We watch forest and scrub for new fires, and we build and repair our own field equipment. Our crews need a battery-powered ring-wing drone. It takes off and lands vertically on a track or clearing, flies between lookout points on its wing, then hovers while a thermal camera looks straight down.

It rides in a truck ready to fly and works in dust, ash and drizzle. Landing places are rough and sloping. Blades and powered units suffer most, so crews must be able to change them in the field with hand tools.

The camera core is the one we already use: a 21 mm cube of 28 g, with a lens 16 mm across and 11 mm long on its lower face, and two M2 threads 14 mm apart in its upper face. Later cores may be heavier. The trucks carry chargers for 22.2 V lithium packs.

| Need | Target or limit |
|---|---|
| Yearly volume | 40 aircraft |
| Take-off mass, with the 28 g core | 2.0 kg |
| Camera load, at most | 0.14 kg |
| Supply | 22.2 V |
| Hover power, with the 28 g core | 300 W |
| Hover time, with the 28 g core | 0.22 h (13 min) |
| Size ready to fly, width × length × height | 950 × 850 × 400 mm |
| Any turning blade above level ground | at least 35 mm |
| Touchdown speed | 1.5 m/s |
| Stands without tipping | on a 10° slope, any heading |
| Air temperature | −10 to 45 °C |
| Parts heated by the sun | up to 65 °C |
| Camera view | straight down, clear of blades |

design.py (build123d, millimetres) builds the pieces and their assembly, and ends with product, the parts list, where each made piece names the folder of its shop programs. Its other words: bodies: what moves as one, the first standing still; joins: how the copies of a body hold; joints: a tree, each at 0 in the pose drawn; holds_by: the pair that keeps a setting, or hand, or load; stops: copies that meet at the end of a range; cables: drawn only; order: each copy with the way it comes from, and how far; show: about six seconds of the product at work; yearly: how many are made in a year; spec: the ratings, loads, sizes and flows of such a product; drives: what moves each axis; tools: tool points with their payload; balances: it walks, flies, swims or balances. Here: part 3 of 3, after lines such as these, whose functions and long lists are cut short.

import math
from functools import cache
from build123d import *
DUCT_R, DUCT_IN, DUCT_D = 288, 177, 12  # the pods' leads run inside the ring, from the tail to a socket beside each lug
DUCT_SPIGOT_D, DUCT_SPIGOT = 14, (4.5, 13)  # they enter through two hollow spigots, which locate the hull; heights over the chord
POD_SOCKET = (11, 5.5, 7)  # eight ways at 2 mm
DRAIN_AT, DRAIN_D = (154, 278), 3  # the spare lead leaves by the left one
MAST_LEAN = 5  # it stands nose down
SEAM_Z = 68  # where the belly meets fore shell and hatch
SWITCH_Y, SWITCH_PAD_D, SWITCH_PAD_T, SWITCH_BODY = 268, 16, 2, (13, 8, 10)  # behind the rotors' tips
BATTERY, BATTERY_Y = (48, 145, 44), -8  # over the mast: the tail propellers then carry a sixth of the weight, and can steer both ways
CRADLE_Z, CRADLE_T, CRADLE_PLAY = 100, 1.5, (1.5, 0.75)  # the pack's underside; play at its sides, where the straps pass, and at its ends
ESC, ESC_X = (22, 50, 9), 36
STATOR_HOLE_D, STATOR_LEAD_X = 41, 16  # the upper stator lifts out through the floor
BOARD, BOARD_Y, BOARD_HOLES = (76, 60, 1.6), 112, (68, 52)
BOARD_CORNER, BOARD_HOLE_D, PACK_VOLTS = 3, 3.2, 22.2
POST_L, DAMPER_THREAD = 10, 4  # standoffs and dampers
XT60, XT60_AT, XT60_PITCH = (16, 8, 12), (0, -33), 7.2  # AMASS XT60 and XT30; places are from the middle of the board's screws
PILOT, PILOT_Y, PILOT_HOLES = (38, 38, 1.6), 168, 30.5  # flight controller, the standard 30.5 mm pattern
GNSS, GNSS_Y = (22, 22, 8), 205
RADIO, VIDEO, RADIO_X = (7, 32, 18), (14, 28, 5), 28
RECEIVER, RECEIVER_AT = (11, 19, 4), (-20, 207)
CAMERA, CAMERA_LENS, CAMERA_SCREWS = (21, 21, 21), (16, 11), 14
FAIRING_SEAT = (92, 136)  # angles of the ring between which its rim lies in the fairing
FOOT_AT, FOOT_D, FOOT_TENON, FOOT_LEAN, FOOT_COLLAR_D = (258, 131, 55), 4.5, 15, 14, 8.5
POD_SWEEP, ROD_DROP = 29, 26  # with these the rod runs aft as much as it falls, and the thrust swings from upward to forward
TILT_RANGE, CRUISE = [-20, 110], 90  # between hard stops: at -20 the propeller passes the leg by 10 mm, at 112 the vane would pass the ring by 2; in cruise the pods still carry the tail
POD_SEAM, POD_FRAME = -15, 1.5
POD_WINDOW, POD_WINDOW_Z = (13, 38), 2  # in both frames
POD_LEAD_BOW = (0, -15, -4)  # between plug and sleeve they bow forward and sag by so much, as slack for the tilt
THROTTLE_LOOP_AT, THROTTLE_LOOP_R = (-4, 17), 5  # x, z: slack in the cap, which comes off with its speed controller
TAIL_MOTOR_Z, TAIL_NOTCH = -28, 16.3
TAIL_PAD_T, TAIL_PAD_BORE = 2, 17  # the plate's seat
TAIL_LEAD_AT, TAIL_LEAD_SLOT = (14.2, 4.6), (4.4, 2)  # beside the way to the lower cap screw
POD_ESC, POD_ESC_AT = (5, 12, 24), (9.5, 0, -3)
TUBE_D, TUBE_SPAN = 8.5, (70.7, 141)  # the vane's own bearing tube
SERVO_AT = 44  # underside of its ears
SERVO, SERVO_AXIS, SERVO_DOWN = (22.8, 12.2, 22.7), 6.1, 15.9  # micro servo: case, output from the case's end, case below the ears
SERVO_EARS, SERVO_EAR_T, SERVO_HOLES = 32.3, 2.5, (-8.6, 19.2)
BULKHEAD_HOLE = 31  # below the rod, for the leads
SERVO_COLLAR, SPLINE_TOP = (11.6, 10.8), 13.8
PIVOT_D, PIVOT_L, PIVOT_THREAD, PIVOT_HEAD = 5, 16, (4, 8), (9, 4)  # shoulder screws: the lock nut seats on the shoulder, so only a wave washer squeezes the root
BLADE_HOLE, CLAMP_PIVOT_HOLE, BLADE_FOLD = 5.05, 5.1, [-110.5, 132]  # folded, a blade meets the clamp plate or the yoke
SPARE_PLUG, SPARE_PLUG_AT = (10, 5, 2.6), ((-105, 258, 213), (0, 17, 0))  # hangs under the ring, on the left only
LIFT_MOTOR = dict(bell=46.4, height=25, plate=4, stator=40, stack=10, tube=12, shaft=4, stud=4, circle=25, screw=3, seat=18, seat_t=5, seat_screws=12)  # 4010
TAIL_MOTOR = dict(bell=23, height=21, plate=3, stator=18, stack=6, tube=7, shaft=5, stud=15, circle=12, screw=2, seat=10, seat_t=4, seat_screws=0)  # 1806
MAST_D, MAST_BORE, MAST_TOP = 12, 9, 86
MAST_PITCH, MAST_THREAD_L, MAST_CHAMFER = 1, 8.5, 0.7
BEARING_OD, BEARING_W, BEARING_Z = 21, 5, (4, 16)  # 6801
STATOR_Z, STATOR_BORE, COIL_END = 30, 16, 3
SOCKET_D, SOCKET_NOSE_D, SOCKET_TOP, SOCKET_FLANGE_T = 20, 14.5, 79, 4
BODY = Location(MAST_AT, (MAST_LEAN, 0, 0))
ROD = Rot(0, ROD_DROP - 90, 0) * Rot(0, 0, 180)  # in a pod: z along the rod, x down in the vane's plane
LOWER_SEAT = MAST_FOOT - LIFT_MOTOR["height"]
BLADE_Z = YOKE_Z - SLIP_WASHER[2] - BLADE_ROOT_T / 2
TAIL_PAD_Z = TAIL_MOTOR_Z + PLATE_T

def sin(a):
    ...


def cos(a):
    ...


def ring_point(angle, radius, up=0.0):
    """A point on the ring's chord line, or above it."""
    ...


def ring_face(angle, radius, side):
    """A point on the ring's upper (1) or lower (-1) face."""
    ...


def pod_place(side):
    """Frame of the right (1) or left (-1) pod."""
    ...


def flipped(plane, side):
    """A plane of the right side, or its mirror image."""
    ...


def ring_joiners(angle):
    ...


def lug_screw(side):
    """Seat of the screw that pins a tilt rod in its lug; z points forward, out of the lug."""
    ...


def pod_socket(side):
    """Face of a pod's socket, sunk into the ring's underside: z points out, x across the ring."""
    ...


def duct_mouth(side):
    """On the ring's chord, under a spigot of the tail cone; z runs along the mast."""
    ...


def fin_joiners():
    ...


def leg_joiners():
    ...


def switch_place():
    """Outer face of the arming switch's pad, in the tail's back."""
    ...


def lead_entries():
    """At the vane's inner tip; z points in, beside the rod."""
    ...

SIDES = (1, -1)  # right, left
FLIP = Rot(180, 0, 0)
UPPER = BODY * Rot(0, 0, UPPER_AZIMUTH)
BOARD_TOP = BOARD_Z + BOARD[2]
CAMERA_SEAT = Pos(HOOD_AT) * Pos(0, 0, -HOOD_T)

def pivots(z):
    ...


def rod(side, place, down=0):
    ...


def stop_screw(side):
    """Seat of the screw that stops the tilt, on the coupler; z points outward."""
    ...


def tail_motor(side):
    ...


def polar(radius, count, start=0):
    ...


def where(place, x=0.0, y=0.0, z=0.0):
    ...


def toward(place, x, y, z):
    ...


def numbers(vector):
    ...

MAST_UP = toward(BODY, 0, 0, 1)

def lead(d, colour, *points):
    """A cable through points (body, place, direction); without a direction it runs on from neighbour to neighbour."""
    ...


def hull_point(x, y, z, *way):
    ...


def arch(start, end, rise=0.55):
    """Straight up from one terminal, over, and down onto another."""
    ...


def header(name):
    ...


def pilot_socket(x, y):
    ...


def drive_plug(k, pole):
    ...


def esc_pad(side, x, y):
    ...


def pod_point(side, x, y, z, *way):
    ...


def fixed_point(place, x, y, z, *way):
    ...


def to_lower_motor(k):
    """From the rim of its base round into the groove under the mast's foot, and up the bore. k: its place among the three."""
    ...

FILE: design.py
def to_ring(side, lane):
    """Aft through the tail cone and down through its spigot. lane: aft of the spigot's middle."""
    mouth = duct_mouth(side)
    return [hull_point(side * (11 + lane), 215, 100), hull_point(side * (11 + lane), 262, 90 + lane), fixed_point(mouth, -side * 3, lane - 1, DUCT_SPIGOT[1] + 2, 0, 0.35, -1)]


def along_ring(side, lane):
    return [*to_ring(side, lane), fixed_point(duct_mouth(side), side * 1.5, lane, DUCT_SPIGOT[0], side, 0, -1.1),
            *[("airframe", ring_point(side * angle, DUCT_R + lane, up)) for angle, up in ((DUCT_IN - 3, 0), (167, 0))]]


def to_socket(side, lane):
    return [*along_ring(side, lane), fixed_point(pod_socket(side), -side * lane, 0, -POD_SOCKET[2], 0, 0, 1)]


def to_pod(side, lane, entry, across):
    """From a pod's plug, with slack for the tilt, through a sleeve and up to the servo's bulkhead."""
    inlet, inward = pod_place(side) * lead_entries()[entry], (cos(ROD_DROP), 0, -sin(ROD_DROP))
    into = lambda run: (POD[side], where(inlet, 0, across, run), toward(inlet, 0, 0, 1))
    bulkhead = where(ROD, BULKHEAD_HOLE, 0, SERVO_AT + SERVO_EAR_T)
    plug, mouth = fixed_point(pod_socket(side), -side * lane, 0, POD_SOCKET[2], 0, 0, 1), into(-2)
    bow = ("airframe", (plug[1] + mouth[1]) / 2 + Vector(POD_LEAD_BOW))
    return [plug, bow, mouth, into(32), pod_point(side, bulkhead.X, 2 * across, bulkhead.Z + 1.5 - 3 * entry, *inward)]


def to_tail_controller(side):
    """From the servo through the frames' window, and in a loop to the speed controller."""
    (x, z), r, pad = THROTTLE_LOOP_AT, THROTTLE_LOOP_R, POD_ESC_AT[2]
    return [(POD[side], where(rod(side, SERVO_AT - SERVO_DOWN, 8)), toward(rod(side, 0), 0, 0, -1)), pod_point(side, POD_SEAM, 0, POD_WINDOW_Z, 1, 0, 0),
            pod_point(side, x - r, 0, POD_WINDOW_Z + r, 0, 0, 1), pod_point(side, x - r, 0, z, 0, 0, 1), pod_point(side, x, 0, z + r, 1, 0, 0), pod_point(side, x + r, 0, z, 0, 0, -1),
            pod_point(side, x + r, 0, pad + r, 0, 0, -1), pod_point(side, POD_ESC_AT[0] - POD_ESC[0] / 2, 0, pad, 1, 0, 0)]


def to_tail_motor(side, k):
    """From the speed controller through the slot in the cap, to the rim of the motor's base."""
    x, y = TAIL_LEAD_AT[0], TAIL_LEAD_AT[1] + 1.15 * k
    return [pod_point(side, POD_ESC_AT[0] + 1, y - 0.5, POD_ESC_AT[2] - POD_ESC[2] / 2, 0, 0, -1), pod_point(side, x, y, TAIL_PAD_Z + TAIL_PAD_T, 0, 0, -1), pod_point(side, x, y, TAIL_PAD_Z, 0, 0, -1),
            pod_point(side, math.sqrt((TAIL_MOTOR["bell"] / 2 - 0.5) ** 2 - y ** 2), y, TAIL_MOTOR_Z - 2.2, -1, 0, 0)]


POD = {1: "right pod", -1: "left pod"}
POLES = ((1, "red"), (-1, "black"))
PHASES = ((-1, "red"), (0, "yellow"), (1, "black"))
ESC_PADS = (6, -21, 19)  # pitch, y of the phases, y of the supply

# Rails: the pack gives 22.2 V (25.2 full) and 45 A at most, by 12 AWG and XT60, to the power board's main fuses (3 x 25 A) and shunt. The arming switch opens the board's
# high-side transistors, which cut all four speed controllers. The converters for 5 V 2 A and 6 V 3 A have a 3 A fuse of their own before all that, and stay alive.
#   upper and lower rotor: 7.6 A each in hover, 16 A at full throttle on a full pack; 40 A controllers, each on a 20 A fuse, XT30 and 16 AWG; phases 18 AWG (the lower three through the mast)
#   tail motors: 2.5 A each in hover; 20 A controllers in the pods, set to 6 A in the winding, each on a 10 A fuse, XT30 and 22 AWG through the ring
#   tilt servos: 6 V, 1.2 A stalled; one four-core lead a pod carries 6 V, ground, the servo's pulse and the throttle
#   flight controller: 5 V with the pack's current and voltage on six cores, and the pods' commands on five, so that the two plugs can't be swapped;
#     it gives the throttles, and feeds satellite receiver, radio, control receiver and video transmitter
#   camera: 5 V and composite video on three cores to the video transmitter
# The motors are sensorless and have no brakes; each servo has its own potentiometer. As usual in aircraft, nothing cuts the pack off in flight but the fuses:
# the flight controller lands at 3.5 V a cell, and the pack is taken out and charged through its balance lead.
# A pod comes off at its plug, where each pole of the supply has two contacts; its leads pass their sleeves with bare contacts, before the plug's housing goes on.
# The ring's harnesses go in with their plugs on, through the sockets' pockets, before the hull is bonded. The small plugs at motors and servos are left out
cables = [
    *[lead(3.6, colour, hull_point(x := pole * XT60_PITCH / 2, BATTERY_Y + BATTERY[1] / 2, CRADLE_Z + BATTERY[2] - 4, 0, 1, 0), hull_point(x, 86, 127, 0, 0, -1),
           hull_point(x, BOARD_Y + XT60_AT[1], BOARD_TOP + 2 * XT60[2], 0, 0, -1)) for pole, colour in POLES],
    *[lead(2.6, colour, hull_point(*drive_plug(k, pole), 0, 0, 1), hull_point(side * (34.5 - 3 * pole), 68, 107, 0.3 * side, -1, 0), hull_point(side * (ESC_X + 1 - 4 * pole), 36, 99),
           hull_point(*esc_pad(side, -side * pole * ESC_PADS[0], ESC_PADS[2]), 0, 0, -1)) for k, side in enumerate((-1, 1)) for pole, colour in POLES],
    *[lead(2.2, colour, hull_point(STATOR_LEAD_X, 3 * k, STATOR_Z + LIFT_MOTOR["stack"] + COIL_END, 0, 0, 1), *arch((STATOR_LEAD_X, 3 * k, SOCKET_TOP), esc_pad(1, k * ESC_PADS[0], ESC_PADS[1]), 0.45)) for k, colour in PHASES],
    *[lead(2.2, colour, *to_lower_motor(k)) for k, colour in PHASES],
    *[lead(1.6, "white", hull_point(side * (ESC_X - 9), ESC[1] / 2, SEAM_Z + 6, 0, 1, 0), hull_point(side * 20, 48, 82), hull_point(side * 13, 80, 95), hull_point(side * 13, 150, 96, 0, 1, 0),
           hull_point(*pilot_socket(side * 16, -6), 0, 0, -1)) for side in SIDES],
    lead(1.2, "black", *arch(header("avionics"), pilot_socket(-7, -16))),  # six-core ribbon
    lead(2, "grey", *arch(header("commands"), pilot_socket(6, -16))),
    lead(1.5, "black", *arch((RADIO_X, PILOT_Y - 6, SEAM_Z + RADIO[2]), pilot_socket(16, 6))),
    lead(1.5, "black", *arch((-RADIO_X, PILOT_Y - 7, SEAM_Z + VIDEO[2]), pilot_socket(-16, 7))),
    lead(1.2, "black", *arch((*RECEIVER_AT, SEAM_Z + RECEIVER[2]), pilot_socket(-8, 16))),
    lead(1.5, "black", *arch((5, GNSS_Y, SEAM_Z + GNSS[2]), pilot_socket(6, 16))),
    lead(1.2, "grey", hull_point(-RADIO_X, PILOT_Y + 10, SEAM_Z + VIDEO[2], 0, 0, 1), hull_point(-20, 195, 94), *to_ring(1, -4)[1:], fixed_point(duct_mouth(1), -1, -1.5, 0), fixed_point(duct_mouth(1), 0, 0, -12, 0, 0, -1),
         fixed_point(CAMERA_SEAT, 6, -CAMERA[1] / 2, 5 - CAMERA[2], 0, 1, 0)),
    lead(2, "black", fixed_point(BODY * switch_place(), 0, -SWITCH_BODY[1] / 2, -SWITCH_PAD_T - SWITCH_BODY[2] + 2, 0, -1, 0), hull_point(0, 215, 110), hull_point(-20, 170, 122),
         hull_point(-31, 120, 116), hull_point(*header("switch"), 0, 0, -1)),
    *[lead(1.5, "black", hull_point(*drive_plug(k, pole), 0, 0, 1), hull_point(drive_plug(k, pole)[0], 154, 112, 0, 1, 0), *to_socket(side, 2.2 + side * pole * 0.9)) for k, side in ((2, -1), (3, 1)) for pole, _ in POLES],
    *[lead(2.6, "#a8351c", hull_point(*header(POD[side]), 0, 0, 1), hull_point(side * 30, 146, 106, 0, 1, 0), *to_socket(side, -1.5)) for side in SIDES],
    *[lead(1.5, "black", *to_pod(side, 2.2 + side * pole * 0.9, 1, pole * 0.75), pod_point(side, POD_SEAM, pole * 2, -13), pod_point(side, POD_ESC_AT[0] - POD_ESC[0] / 2, pole * 3, -11, 1, 0, 0))
      for side in SIDES for pole, _ in POLES],
    *[lead(2.6, "#a8351c", *to_pod(side, -1.5, 0, 0), (POD[side], where(rod(side, SERVO_AT - 12, SERVO[0] - SERVO_AXIS)), toward(rod(side, 0), -1, 0, 0))) for side in SIDES],
    *[lead(1.2, "white", *to_tail_controller(side)) for side in SIDES],
    *[lead(1.1, "black", *to_tail_motor(side, k)) for side in SIDES for k, _ in PHASES],

    # the spare servo lead, with nothing on its plug
    lead(1.2, "#a8351c", hull_point(*header("left pod"), 0, 0, 1), hull_point(-28, 146, 103, 0, 1, 0), *along_ring(-1, -3.7), ("airframe", ring_point(-DRAIN_AT[0] - 2, DRAIN_AT[1] + 1, 1.5)),
         ("airframe", ring_face(-DRAIN_AT[0], DRAIN_AT[1], -1), Vector(0, 0, -1)), fixed_point(Location(*SPARE_PLUG_AT), -SPARE_PLUG[0] / 2, 0, SPARE_PLUG[2] / 2, 1, 0, 0)),
]


# ---- product

def copies(name, *which):
    return [f"{name}-{k}" for k in which]


def each(side, *names):
    """The copies of the right or left pod; a name with a count has so many in each."""
    counted = [name if isinstance(name, tuple) else (name, 1) for name in names]
    return [f"{name}-{k + 1 + count * (side < 0)}" for name, count in counted for k in range(count)]


def put(what, way=None, travel=30, **more):
    return {"put": [what] if isinstance(what, str) else what, **({"from": numbers(Vector(way).normalized()), "travel": travel} if way is not None else {}), **more}


def made(folder, material, finish):
    return {"folder": folder, "material": material, "finish": finish}


def thread(d, pitch, start, end, male=False):
    return {"male": male, "d": d, "pitch": pitch, "from": numbers(start), "to": numbers(end)}


def tapped(places, d, pitch, start, end):
    return [thread(d, pitch, where(at, z=start), where(at, z=end)) for at in places]


NAME = {1: "right", -1: "left"}
CARBON, MATT_GREY, FAIRING_GREY = "#1c2533 paint", "#6b6b68 paint", "#595b5f paint"
LIFT_UNIT = "brushless outrunner motor 4010, 220 KV, 25.2 V 16 A, M3 on 25, propeller seat M3 on 12"
LIFT_KIT = "frameless outrunner motor kit 4010, 220 KV, 25.2 V 16 A, stator bore 16"
TAIL_UNIT = "brushless outrunner motor 1806, 1400 KV, 25.2 V 8 A, M2 on 12, shaft M5"
SERVO_UNIT = "digital micro servo 20 g, metal gears, 180 deg, 0.4 N m at 6 V 1.2 A"
BEARING_UNIT = "deep groove ball bearing 6801-2RS sealed, 12 x 21 x 5, 1.9 kN"
INSERTS = {"Belly-1": (*range(1, 7), *range(11, 15)), "Tail cone-1": (7, 8, 10), "Fore shell-1": (9,)}
RADIOS = ["Satellite receiver-1", "Telemetry radio-1", "Control receiver-1", "Video transmitter-1"]
STAINLESS = {"material": "stainless steel A2", "finish": "stainless steel"}

pieces = {
    **{f"Ring {end} {side}": made(f"ring_{end}_{side}", "PA12", CARBON) for end in ("front", "rear") for side in NAME.values()},
    **{f"Fin {side}": made(f"fin_{side}", "PA12", CARBON) for side in NAME.values()},
    **{f"Fin fairing {side}": made(f"fairing_{side}", "PA12", FAIRING_GREY) for side in NAME.values()},
    **{f"Leg {side}": made(f"leg_{side}", "PA12", CARBON) for side in NAME.values()},
    "Joiner tube": made("joiner_tube", "aluminium 6061-T6", "aluminium"),
    "Nose leg": made("nose_leg", "PA12", "#15181d paint"),
    "Foot": made("foot", "aluminium 6061-T6", "#d6dcc6 paint"),
    "Fore shell": made("fore_shell", "PA12", CARBON),
    "Belly": made("belly", "PA12", CARBON),
    "Tail cone": made("tail_cone", "PA12", CARBON),
    "Hatch": made("hatch", "PA12", CARBON),
    "Battery cradle": made("battery_cradle", "PA12", "white plastic"),
    "Camera hood": made("camera_hood", "PA12", CARBON),
    "Floor": made("floor", "phenolic laminate", "black plastic"),
    "Avionics tray": made("tray", "phenolic laminate", "black plastic"),
    "Power board": made("power_board", "FR4", "green plastic"),
    "Mast": {**made("mast", "aluminium 7075-T6", "anodised aluminium"), "threads": [thread(MAST_D, MAST_PITCH, (0, 0, MAST_TOP), (0, 0, MAST_TOP - MAST_THREAD_L), male=True)]},
    "Mast socket": made("mast_socket", "aluminium 6061-T6", "anodised aluminium"),
    "Upper hub": made("upper_hub", "aluminium 6061-T6", "anodised aluminium"),
    "Lower hub": made("lower_hub", "aluminium 6061-T6", "anodised aluminium"),
    "Clamp plate": made("clamp_plate", "aluminium 6061-T6", "black anodised"),
    "Propeller washer": made("propeller_washer", "aluminium 6061-T6", "black anodised"),
    "Inner spacer": made("inner_spacer", "aluminium 6061-T6", "aluminium"),
    "Outer spacer": made("outer_spacer", "aluminium 6061-T6", "aluminium"),
    "Vane": made("vane", "PA12", MATT_GREY),
    "Motor cap": made("motor_cap", "PA12", MATT_GREY),
    "Motor plate": made("motor_plate", "aluminium 6061-T6", "black anodised"),
    "Tilt rod": made("tilt_rod", "stainless steel 420", "stainless steel"),
    "Servo coupler": made("coupler", "aluminium 6061-T6", "aluminium"),
    "Upper stator": {"bought": LIFT_KIT, "material": "copper on silicon steel", "finish": "copper", "grams": 52},
    "Upper magnet ring": {"bought": LIFT_KIT, "material": "steel and neodymium", "finish": "black anodised", "grams": 33},
    "Lower motor base": {"bought": LIFT_UNIT, "material": "aluminium 7075", "finish": "black anodised", "grams": 16.5,
                         "threads": tapped(polar(LIFT_MOTOR["circle"] / 2, 4), 3, 0.5, 0, LIFT_MOTOR["plate"])},
    "Lower motor windings": {"bought": LIFT_UNIT, "material": "copper on silicon steel", "finish": "copper", "grams": 49.6},
    "Lower motor bell": {"bought": LIFT_UNIT, "material": "aluminium and steel", "finish": "black anodised", "grams": 51.9,
                         "threads": tapped(polar(LIFT_MOTOR["seat_screws"] / 2, 2), 3, 0.5, LIFT_MOTOR["height"], LIFT_MOTOR["height"] - LIFT_MOTOR["seat_t"])},
    "Upper blade": {"bought": "carbon blade for a 20 x 6.8 inch folding propeller, counter-clockwise", "material": "carbon fibre and epoxy", "finish": "#232a33 plastic", "grams": 17},
    "Lower propeller": {"bought": "two-blade carbon propeller 20 x 6.8 inch, clockwise, M3 on 12, bore 4", "material": "carbon fibre and epoxy", "finish": "#232a33 plastic", "grams": 40},
    "Tail motor base": {"bought": TAIL_UNIT, "material": "aluminium 7075", "finish": "black anodised", "grams": 3,
                        "threads": tapped(polar(TAIL_MOTOR["circle"] / 2, 4, 45), 2, 0.4, 0, TAIL_MOTOR["plate"])},
    "Tail motor windings": {"bought": TAIL_UNIT, "material": "copper on silicon steel", "finish": "copper", "grams": 7},
    "Tail motor bell": {"bought": TAIL_UNIT, "material": "aluminium and steel", "finish": "black anodised", "grams": 8,
                        "threads": [thread(5, 0.8, (0, 0, TAIL_MOTOR["height"]), (0, 0, TAIL_MOTOR["height"] + TAIL_MOTOR["stud"]), male=True)]},
    "Tail propeller right": {"bought": "three-blade propeller 6 x 3 inch, bore 5, clockwise", "material": "PC", "finish": "black plastic", "grams": 5},
    "Tail propeller left": {"bought": "three-blade propeller 6 x 3 inch, bore 5, counter-clockwise", "material": "PC", "finish": "black plastic", "grams": 5},
    "Servo case": {"bought": SERVO_UNIT, "material": "aluminium and PA6", "finish": "black plastic", "grams": 19.4},
    "Servo output": {"bought": SERVO_UNIT, "material": "steel", "finish": "steel", "grams": 0.6, "threads": tapped([Pos()], 2, 0.4, SPLINE_TOP, SPLINE_TOP - 4.8)},
    "Bearing inner ring": {"bought": BEARING_UNIT, "material": "bearing steel 100Cr6", "finish": "steel", "grams": 2},
    "Bearing outer ring": {"bought": BEARING_UNIT, "material": "bearing steel 100Cr6", "finish": "steel", "grams": 4.3},
    "Bush": {"bought": "flanged plain bush 4 x 5.5 x 6, flange 9.5, plastic", "material": "filled pa6 with solid lubricant", "finish": "dark grey plastic", "grams": 0.15},
    "Lead sleeve": {"bought": "silicone sleeve 3 x 4, 8 long", "material": "silicone", "finish": "black rubber", "grams": 0.05},
    "Blade bolt": {"bought": "shoulder screw 5 x 16, M4, 12.9, zinc flake", "material": "alloy steel 12.9", "finish": "zinc flake steel", "grams": 4.9,
                   "threads": [thread(PIVOT_THREAD[0], 0.7, (0, 0, -PIVOT_L - 1.2), (0, 0, -PIVOT_L - PIVOT_THREAD[1]), male=True)]},
    "Slip washer": {"bought": "PTFE washer 5.2 x 12 x 0.5", "material": "PTFE", "finish": "white plastic", "grams": 0.1},
    "Wave washer": {"bought": "DIN137 M5"},
    "Rod shim": {"bought": "shim ring 4 x 8 x 0.3, stainless, DIN 988", **STAINLESS, "grams": 0.09},
    "Hub circlip": {"bought": "constant-section snap ring without lugs for a 21 bore, 1.9 x 1, groove 22 x 1.1", "material": "stainless spring steel", "finish": "stainless steel", "grams": 1, "flexible": True},
    "Rod circlip": {"bought": "shaft circlip DIN 471 4 x 0.4, groove 3.8 x 0.5", "material": "stainless spring steel", "finish": "stainless steel", "grams": 0.05, "flexible": True},
    "Battery": {"bought": "lithium polymer pack 6S 22.2 V 4000 mAh 30C, with balance lead and thermistor", "material": "lithium polymer cells", "finish": "#c9ccd2 plastic", "grams": 580},
    "Battery strap": {"bought": "rubber-faced hook and loop strap 12 x 250", "material": "nylon fabric", "finish": "red fabric", "grams": 2.5, "flexible": True},
    "Cable tie": {"bought": "nylon cable tie 2.5 x 100", "material": "PA6", "finish": "black plastic", "grams": 0.3, "flexible": True},
    "Rotor speed controller": {"bought": "brushless speed controller 40 A, 25.2 V", "material": "FR4 in shrink sleeve", "finish": "blue plastic", "grams": 26},
    "Tail speed controller": {"bought": "brushless speed controller 20 A, 25.2 V, reversible", "material": "FR4 in shrink sleeve", "finish": "blue plastic", "grams": 5},
    "Flight controller": {"bought": "flight controller 5 V 1.5 W, holes 30.5, with gyroscopes, accelerometers and barometer, conformally coated", "material": "FR4", "finish": "black plastic", "grams": 10},
    "Thermal camera": {"bought": "thermal camera core 21 x 21, 5 V 1 W, with lens and composite video", "material": "aluminium", "finish": "black anodised", "grams": 28,
                       "threads": tapped(polar(CAMERA_SCREWS / 2, 2), 2, 0.4, 0, -4.5)},
    "Satellite receiver": {"bought": "satellite receiver with compass and patch antenna, 5 V 0.2 W", "material": "FR4 and ceramic", "finish": "#c8b89a plastic", "grams": 8},
    "Telemetry radio": {"bought": "telemetry radio 915 MHz with antenna, 5 V 0.5 W", "material": "FR4 in shrink sleeve", "finish": "grey plastic", "grams": 8},
    "Video transmitter": {"bought": "video transmitter 5.8 GHz with antenna, 5 V 1.5 W", "material": "FR4 in shrink sleeve", "finish": "grey plastic", "grams": 4},
    "Control receiver": {"bought": "control receiver 2.4 GHz with antenna, 5 V 0.2 W", "material": "FR4 in shrink sleeve", "finish": "grey plastic", "grams": 2},
    "Arming switch": {"bought": "sealed miniature toggle switch with locking lever and gold contacts, 28 V 3 A, bush M6 x 0.75", "material": "brass and PA6", "finish": "chrome", "grams": 4, "threads": [thread(6, 0.75, (0, 0, 0), (0, 0, 7), male=True)]},
    "Switch nut": {"bought": "switch nut M6 x 0.75, 8 across flats", "material": "brass", "finish": "chrome", "grams": 0.5, "threads": tapped([Pos()], 6, 0.75, 0, 2)},
    "Battery socket": {"bought": "XT60 board socket, 60 A", "material": "PA6 and brass", "finish": "yellow plastic", "grams": 3.5},
    "Battery plug": {"bought": "XT60 cable plug, 60 A", "material": "PA6 and brass", "finish": "yellow plastic", "grams": 3.5},
    "Drive socket": {"bought": "XT30 board socket, 30 A", "material": "PA6 and brass", "finish": "yellow plastic", "grams": 1},
    "Drive plug": {"bought": "XT30 cable plug, 30 A", "material": "PA6 and brass", "finish": "yellow plastic", "grams": 1},
    "Pod socket": {"bought": "keyed 8-way wire socket, 2 mm pitch, 3 A a contact", "material": "PA6 and brass", "finish": "black plastic", "grams": 0.6},
    "Pod plug": {"bought": "keyed 8-way wire plug with latch, 2 mm pitch, 3 A a contact", "material": "PA6 and brass", "finish": "black plastic", "grams": 0.6},
    "Spare servo plug": {"bought": "three-pin servo plug", "material": "PA6", "finish": "black plastic", "grams": 0.3},
    "Standoff": {"bought": "aluminium standoff M3 x 10, 5.5 across flats, tapped through", "material": "aluminium 6061", "finish": "black anodised", "grams": 0.5, "threads": tapped([Pos()], 3, 0.5, 0, POST_L)},
    "Damper": {"bought": "vibration mount 7 x 10, M3 in both ends", "material": "silicone on brass", "finish": "blue plastic", "grams": 0.9,
               "threads": tapped([Pos(), Pos(0, 0, POST_L) * FLIP], 3, 0.5, 0, DAMPER_THREAD)},
    "Insert": {"bought": "INSERT M3x4"},
    "Mast nut": {"bought": "ISO4035 M12x1", **STAINLESS},
    "Propeller nut": {"bought": "ISO7040 M5", **STAINLESS},
    **{name: {"bought": size, **STAINLESS} for size, names in {
        "ISO7380 M3x5": ("Post screw", "Board screw"), "ISO7380 M3x6": ("Deck screw",), "ISO7380 M3x8": ("Lower motor screw", "Cradle screw"), "ISO7380 M3x10": ("Hatch screw", "Socket screw"),
        "ISO4762 M3x6": ("Mast cross screw",), "ISO4762 M3x25": ("Hub screw",), "ISO4762 M2x5": ("Camera screw",), "ISO4762 M2x4": ("Tail motor screw", "Stop screw"), "ISO4762 M2x8": ("Lug screw", "Coupler screw"),
        "ISO10511 M4": ("Blade nut",), "ISO7089 M4": ("Blade nut washer",), "TAPPING 2.2x9.5": ("Cap screw", "Servo screw", "Plate screw", "Hood screw")}.items() for name in names},
}

joins = [
    ["Ring front right-1", "Ring front left-1", "glue"], ["Ring rear right-1", "Ring rear left-1", "glue"], ["Belly-1", "Tail cone-1", "glue"], ["Belly-1", "Fore shell-1", "glue"],
    *[[f"Insert-{k}", shell, "press"] for shell, which in INSERTS.items() for k in which],  # knurled, and melted in
    ["Upper stator-1", "Mast socket-1", "glue"], ["Upper magnet ring-1", "Upper hub-1", "glue"],
    *[[ring, "Upper hub-1", "press"] for ring in copies("Bearing outer ring", 1, 2)],
    *[[strap, held, "tie"] for strap in copies("Battery strap", 1, 2) for held in ("Battery-1", "Battery cradle-1")],
    *[[f"Cable tie-{k}", held, "tie"] for k in (1, 2) for held in (f"Rotor speed controller-{k}", "Floor-1")],
    *[[unit, "Avionics tray-1", "glue"] for unit in RADIOS],  # foam tape, which peels off
    ["Battery socket-1", "Power board-1", "solder"], ["Battery plug-1", "Battery socket-1", "press"],  # the plugs hold by their sprung contacts, and pull out by hand
    *[[socket, "Power board-1", "solder"] for socket in copies("Drive socket", 1, 2, 3, 4)],
    *[[f"Drive plug-{k}", f"Drive socket-{k}", "press"] for k in (1, 2, 3, 4)],
]
for side, hand in NAME.items():
    front, rear, fairing, fin, leg = (f"{name} {hand}-1" for name in ("Ring front", "Ring rear", "Fin fairing", "Fin", "Leg"))
    first = 9 + 4 * (side < 0)
    joins += [[a, b, "glue"] for a, b in [
        (front, rear), (front, "Nose leg-1"), (front, "Fore shell-1"), (rear, "Tail cone-1"), (rear, fairing), (fairing, fin), (fairing, leg), (leg, *each(side, "Foot")),
        *[(tube, end) for tube in each(side, ("Joiner tube", 2)) for end in (front, rear)],
        *[(tube, front) for tube in copies("Joiner tube", 5, 6)], *[(tube, rear) for tube in copies("Joiner tube", 7, 8)],
        *[(f"Joiner tube-{first + k}", end) for k in range(4) for end in (fairing, leg if k > 1 else fin)],
        (rear, *each(side, "Pod socket")), each(side, "Tail speed controller", "Motor cap")]]  # the last is foam tape
    joins += [[bush, *each(side, "Vane"), "press"] for bush in each(side, ("Bush", 2), ("Lead sleeve", 2))] + [[*each(side, "Pod plug", "Pod socket"), "press"]]


def ring_half(side):
    hand, way = NAME[side], flipped(ring_joiners(90)[0], side).z_dir
    return [put(f"Ring front {hand}-1"), put(each(side, ("Joiner tube", 2)), way, 40), put(f"Ring rear {hand}-1", way, 40), put(each(side, "Pod socket"), toward(pod_socket(side), 0, 0, 1), 20)]


def fin_steps(side):
    hand, first = NAME[side], 9 + 4 * (side < 0)
    up, down = flipped(fin_joiners()[0], side).z_dir, -flipped(leg_joiners()[0], side).z_dir
    return [{"group": f"{hand} fin", "steps": [
        put(f"Fin fairing {hand}-1"), put(copies("Joiner tube", first, first + 1), up, 40), put(f"Fin {hand}-1", up, 40),
        put(copies("Joiner tube", first + 2, first + 3), down, 40), put(f"Leg {hand}-1", down, 40), put(each(side, "Foot"), (-side * sin(FOOT_LEAN), 0, -cos(FOOT_LEAN)), 20)]},
        put(f"@{hand} fin", (side * sin(sum(FAIRING_SEAT) / 2), -cos(sum(FAIRING_SEAT) / 2), 0), 40)]


def pod_steps(side):
    hand, out, outboard = NAME[side], toward(rod(side, 0), 0, 0, -1), toward(pod_place(side), 1, 0, 0)
    inner_bush, outer_bush = each(side, ("Bush", 2))
    return [{"group": f"{hand} pod", "steps": [
        put(each(side, "Vane")), put(inner_bush, out, 70), put(outer_bush, -out, 10), put(each(side, ("Lead sleeve", 2)), -out, 12),
        {"group": f"{hand} servo", "steps": [
            put(each(side, "Servo coupler")), put(each(side, "Tilt rod"), -out, 15), put(each(side, "Coupler screw"), toward(rod(side, 0), 1, 0, 0), 12),
            put(each(side, "Stop screw"), toward(stop_screw(side), 0, 0, 1), 12),
            put(each(side, "Servo case", "Servo output"), out, 10)]},
        put(f"@{hand} servo", out, 170), put(each(side, ("Servo screw", 2)), out, 50), put(each(side, "Rod shim"), -out, 40), put(each(side, "Rod circlip"), -out, 40),
        {"group": f"{hand} cap", "steps": [
            {"group": f"{hand} motor", "steps": [
                put(each(side, "Tail motor base", "Tail motor windings", "Tail motor bell")), put(each(side, "Motor plate"), (0, 0, 1), 10), put(each(side, ("Tail motor screw", 4)), (0, 0, 1), 10)]},
            put(each(side, "Motor cap")), put(f"@{hand} motor", (0, 0, -1), 20), put(each(side, ("Plate screw", 2)), (0, 0, -1), 40), put(each(side, "Tail speed controller"), -outboard, 35)]},
        put(f"@{hand} cap", outboard, 15), put(each(side, ("Cap screw", 2)), outboard, 55)]},
        put(f"@{hand} pod", out, 25), put(each(side, "Lug screw"), toward(lug_screw(side), 0, 0, 1), 12), put(each(side, "Pod plug"), toward(pod_socket(side), 0, 0, 1), 15)]


def blade_steps(k):
    out = toward(UPPER, 3 - 2 * k, 0, 0)
    return [put(f"Upper blade-{k}", out, 20), put(copies("Slip washer", k, k + 2), toward(UPPER, 0, 1, 0), 15),
            {"group": f"blade bolt {k}", "steps": [put(f"Blade bolt-{k}"), put(f"Wave washer-{k}", MAST_UP)]}, put(f"@blade bolt {k}", MAST_DOWN),
            *[{"put": [f"{name}-{k}"], "path": [numbers(MAST_UP * 9), numbers(out * 80)]} for name in ("Blade nut washer", "Blade nut")]]


MAST_DOWN, AFT = -MAST_UP, toward(BODY, 0, 1, 0)
order = [
    *ring_half(1), put(copies("Joiner tube", 5, 6, 7, 8), (-1, 0, 0), 40),
    {"group": "left half of the ring", "steps": ring_half(-1)}, put("@left half of the ring", (-1, 0, 0), 40),
    put("Nose leg-1", (0, 0, -1)), *fin_steps(1), *fin_steps(-1),
    {"group": "hull", "steps": [
        put("Tail cone-1"), put(copies("Insert", 7, 8), MAST_UP, 8), put("Insert-10", MAST_UP, 10),
        {"put": ["Arming switch-1"], "path": [numbers(toward(BODY * switch_place(), 0, 0, -18)), numbers(AFT * -170)]}, put("Switch nut-1", toward(BODY * switch_place(), 0, 0, 1), 20),
        put("Belly-1", -AFT, 10), put(copies("Insert", *INSERTS["Belly-1"]), MAST_UP, 10)]},
    put("@hull", MAST_UP, 80),
    {"group": "fore shell", "steps": [put("Fore shell-1"), put("Insert-9", MAST_UP, 10)]}, put("@fore shell", MAST_UP, 100),
    {"group": "floor", "steps": [put("Floor-1"), put(copies("Rotor speed controller", 1, 2), MAST_UP, 15), put(copies("Cable tie", 1, 2), in_place="tied")]},
    {"put": ["@floor"], "path": [numbers(MAST_UP * 30), numbers(AFT * 20), numbers(MAST_UP * 120)]},  # this and all after it comes out again, by the hatch or from outside
    {"group": "socket", "steps": [put("Mast socket-1"), put("Upper stator-1", MAST_DOWN)]},
    {"put": ["@socket"], "path": [numbers(MAST_UP * 60), numbers(AFT * 20), numbers(MAST_UP * 120)]}, put(copies("Socket screw", 1, 2, 3, 4), MAST_UP, 15),
    {"group": "rotor head", "steps": [
        put("Mast-1"), put(["Lower motor base-1", "Lower motor windings-1", "Lower motor bell-1"], MAST_DOWN, 10), put(copies("Lower motor screw", 1, 2, 3, 4), MAST_UP, 12),
        {"group": "upper rotor", "steps": [
            put("Upper hub-1"), put(["Bearing inner ring-1", "Bearing outer ring-1"], MAST_UP), put("Outer spacer-1", MAST_UP), put("Inner spacer-1", MAST_UP),
            put(["Bearing inner ring-2", "Bearing outer ring-2"], MAST_UP), put("Hub circlip-1", MAST_UP, 15), put("Upper magnet ring-1", MAST_UP, 10), put("Clamp plate-1", MAST_DOWN, 15)]},
        put("@upper rotor", MAST_UP, 110)]},
    put("@rotor head", MAST_DOWN, 90), put("Mast cross screw-1", AFT, 10), put("Mast nut-1", MAST_UP, 15),
    *pod_steps(1), *pod_steps(-1),
    {"group": "avionics", "steps": [
        put("Avionics tray-1"), put(copies("Standoff", 1, 2, 3, 4) + copies("Damper", 1, 2, 3, 4), MAST_UP, 10), put(copies("Post screw", *range(1, 9)), MAST_DOWN, 10),
        {"group": "power board", "steps": [put("Power board-1"), put(["Battery socket-1", *copies("Drive socket", 1, 2, 3, 4)], MAST_UP, 10)]},
        put("@power board", MAST_UP, 10), put("Flight controller-1", MAST_UP, 10), put(copies("Board screw", *range(1, 9)), MAST_UP, 10),
        put(RADIOS, MAST_UP, 20)]},
    {"put": ["@avionics"], "path": [numbers(MAST_UP * 35), numbers(AFT * -32), numbers(MAST_UP * 100)]}, put(copies("Deck screw", 1, 2, 3, 4), MAST_UP, 10),
    {"group": "camera", "steps": [put("Camera hood-1"), put("Thermal camera-1", (0, 0, -1), 15), put(copies("Camera screw", 1, 2), (0, 0, 1), 10)]},
    put("@camera", (0, 0, -1), 15), put(copies("Hood screw", 1, 2), (0, 0, -1), 15), put("Spare servo plug-1", (0, 0, -1), 10),
    {"group": "battery", "steps": [put("Battery cradle-1"), put("Battery-1", MAST_UP, 25), put(copies("Battery strap", 1, 2), in_place="tied")]},  # for charging, the straps open and the pack alone comes out this way
    {"put": ["@battery"], "path": [numbers(MAST_UP * 26), numbers(AFT * 50), numbers(MAST_UP * 110)]}, put(copies("Cradle screw", 1, 2, 3, 4), MAST_UP, 10),
    put(copies("Drive plug", 1, 2, 3, 4), MAST_UP, 10),
    *blade_steps(1), *blade_steps(2),  # after the trial run
    put("Lower hub-1", MAST_DOWN, 10), put("Lower propeller-1", MAST_DOWN, 15), put("Propeller washer-1", MAST_DOWN, 10), put(copies("Hub screw", 1, 2), MAST_DOWN),
    put(["Tail propeller right-1", "Tail propeller left-1"], (0, 0, -1), 20), put(copies("Propeller nut", 1, 2), (0, 0, -1), 15),
    put("Battery plug-1", MAST_UP, 10), put("Hatch-1", MAST_UP, 130), put(copies("Hatch screw", 1, 2), MAST_UP, 20),
]


def flight(turns, right, left):
    return {"upper rotor": 360 * turns, "lower rotor": -360 * turns, "right propeller": -720 * turns, "left propeller": 720 * turns, "right tilt": right, "left tilt": left}


product = {
    "name": "Ring-wing VTOL drone",
    "yearly": 40,
    "pieces": pieces,
    "bodies": {
        "airframe": ["Ring front right-1"],
        "upper rotor": ["Upper hub-1", "Upper magnet ring-1", "Outer spacer-1", "Hub circlip-1", "Clamp plate-1", *copies("Slip washer", 1, 2, 3, 4),
                        *[copy for name in ("Bearing outer ring", "Blade bolt", "Wave washer", "Blade nut washer", "Blade nut") for copy in copies(name, 1, 2)]],
        **{f"upper blade {k}": [f"Upper blade-{k}"] for k in (1, 2)},
        "lower rotor": ["Lower hub-1", "Lower motor bell-1", "Lower propeller-1", "Propeller washer-1", *copies("Hub screw", 1, 2)],
        **{POD[side]: each(side, "Vane", "Motor cap", ("Cap screw", 2), ("Bush", 2), ("Lead sleeve", 2), "Servo case", ("Servo screw", 2), "Motor plate", ("Plate screw", 2),
                           "Tail motor base", "Tail motor windings", ("Tail motor screw", 4), "Tail speed controller") for side in SIDES},
        **{f"{hand} propeller": [f"Tail propeller {hand}-1", *each(side, "Tail motor bell", "Propeller nut")] for side, hand in NAME.items()},
    },
    "joins": joins,
    "joints": [
        *[{"name": rotor, "type": "hinge", "on": "airframe", "moves": rotor, "at": numbers(where(BODY, z=z)), "axis": [0, -sin(MAST_LEAN), cos(MAST_LEAN)]}
          for rotor, z in (("upper rotor", BEARING_Z[1]), ("lower rotor", LOWER_SEAT))],
        *[{"name": f"blade fold {k}", "type": "hinge", "on": "upper rotor", "moves": f"upper blade {k}", "at": numbers(at.position), "axis": [0, -sin(MAST_LEAN), cos(MAST_LEAN)],
           "range": BLADE_FOLD, "holds_by": [f"Slip washer-{k}", f"Upper blade-{k}"]} for k, at in enumerate(pivots(BLADE_Z), 1)],
        *[{"name": f"{hand} tilt", "type": "hinge", "on": "airframe", "moves": POD[side], "at": numbers(where(rod(side, sum(TUBE_SPAN) / 2))), "axis": list(toward(rod(side, 0), 0, 0, -side)), "range": TILT_RANGE}
          for side, hand in NAME.items()],
        *[{"name": f"{hand} propeller", "type": "hinge", "on": POD[side], "moves": f"{hand} propeller", "at": numbers(where(tail_motor(side), z=TAIL_MOTOR["height"] / 2)), "axis": [0, 0, 1]}
          for side, hand in NAME.items()],
    ],
    "stops": [
        *[{"joint": f"blade fold {k}", "at": at, "between": [f"Upper blade-{k}", stop]} for k in (1, 2) for at, stop in zip(BLADE_FOLD, ("Clamp plate-1", "Upper hub-1"))],
        *[{"joint": f"{hand} tilt", "at": at, "between": each(side, "Vane", "Stop screw")} for side, hand in NAME.items() for at in TILT_RANGE],
    ],
    "drives": [  # 220 KV gives 0.043 N m an ampere, 1400 KV 0.007; hover takes 0.33 N m a rotor at 2,950 rpm, and a full pack gives 0.7 at 4,300
        {"joint": "upper rotor", "by": ["Upper stator-1", "Upper magnet ring-1"], "rated": 0.4, "peak": 0.7, "speed": 25800},
        {"joint": "lower rotor", "by": ["Lower motor base-1", "Lower motor bell-1"], "rated": 0.4, "peak": 0.7, "speed": 25800},
        *[{"joint": f"{hand} tilt", "by": each(side, "Servo case", "Servo output"), "rated": 0.13, "peak": 0.4, "speed": 600} for side, hand in NAME.items()],
        *[{"joint": f"{hand} propeller", "by": each(side, "Tail motor base", "Tail motor bell"), "rated": 0.025, "peak": 0.04, "speed": 90000} for side, hand in NAME.items()],
    ],
    "tools": [{"on": "Camera hood-1", "at": numbers(where(CAMERA_SEAT, z=-CAMERA[2] - CAMERA_LENS[1])), "payload_kg": 0.14}],
    "balances": True,
    "cables": cables,
    "order": order,
    "show": [
        {"move": flight(1, 0, 0), "seconds": 1, "steady": True},
        {"move": flight(2, 25, TILT_RANGE[0]), "seconds": 0.8, "steady": True},
        {"move": flight(4, CRUISE, CRUISE), "seconds": 1.5, "steady": True},
        {"move": flight(5, TILT_RANGE[1], CRUISE - 25), "seconds": 0.7, "steady": True},
        {"move": flight(6, CRUISE, CRUISE), "seconds": 0.7, "steady": True},
        {"move": flight(8, 0, 0), "seconds": 1.5, "steady": True},
    ],
    "spec": {"grams": 2000, "volts": PACK_VOLTS, "watts": 300, "run_hours": 0.22},
}
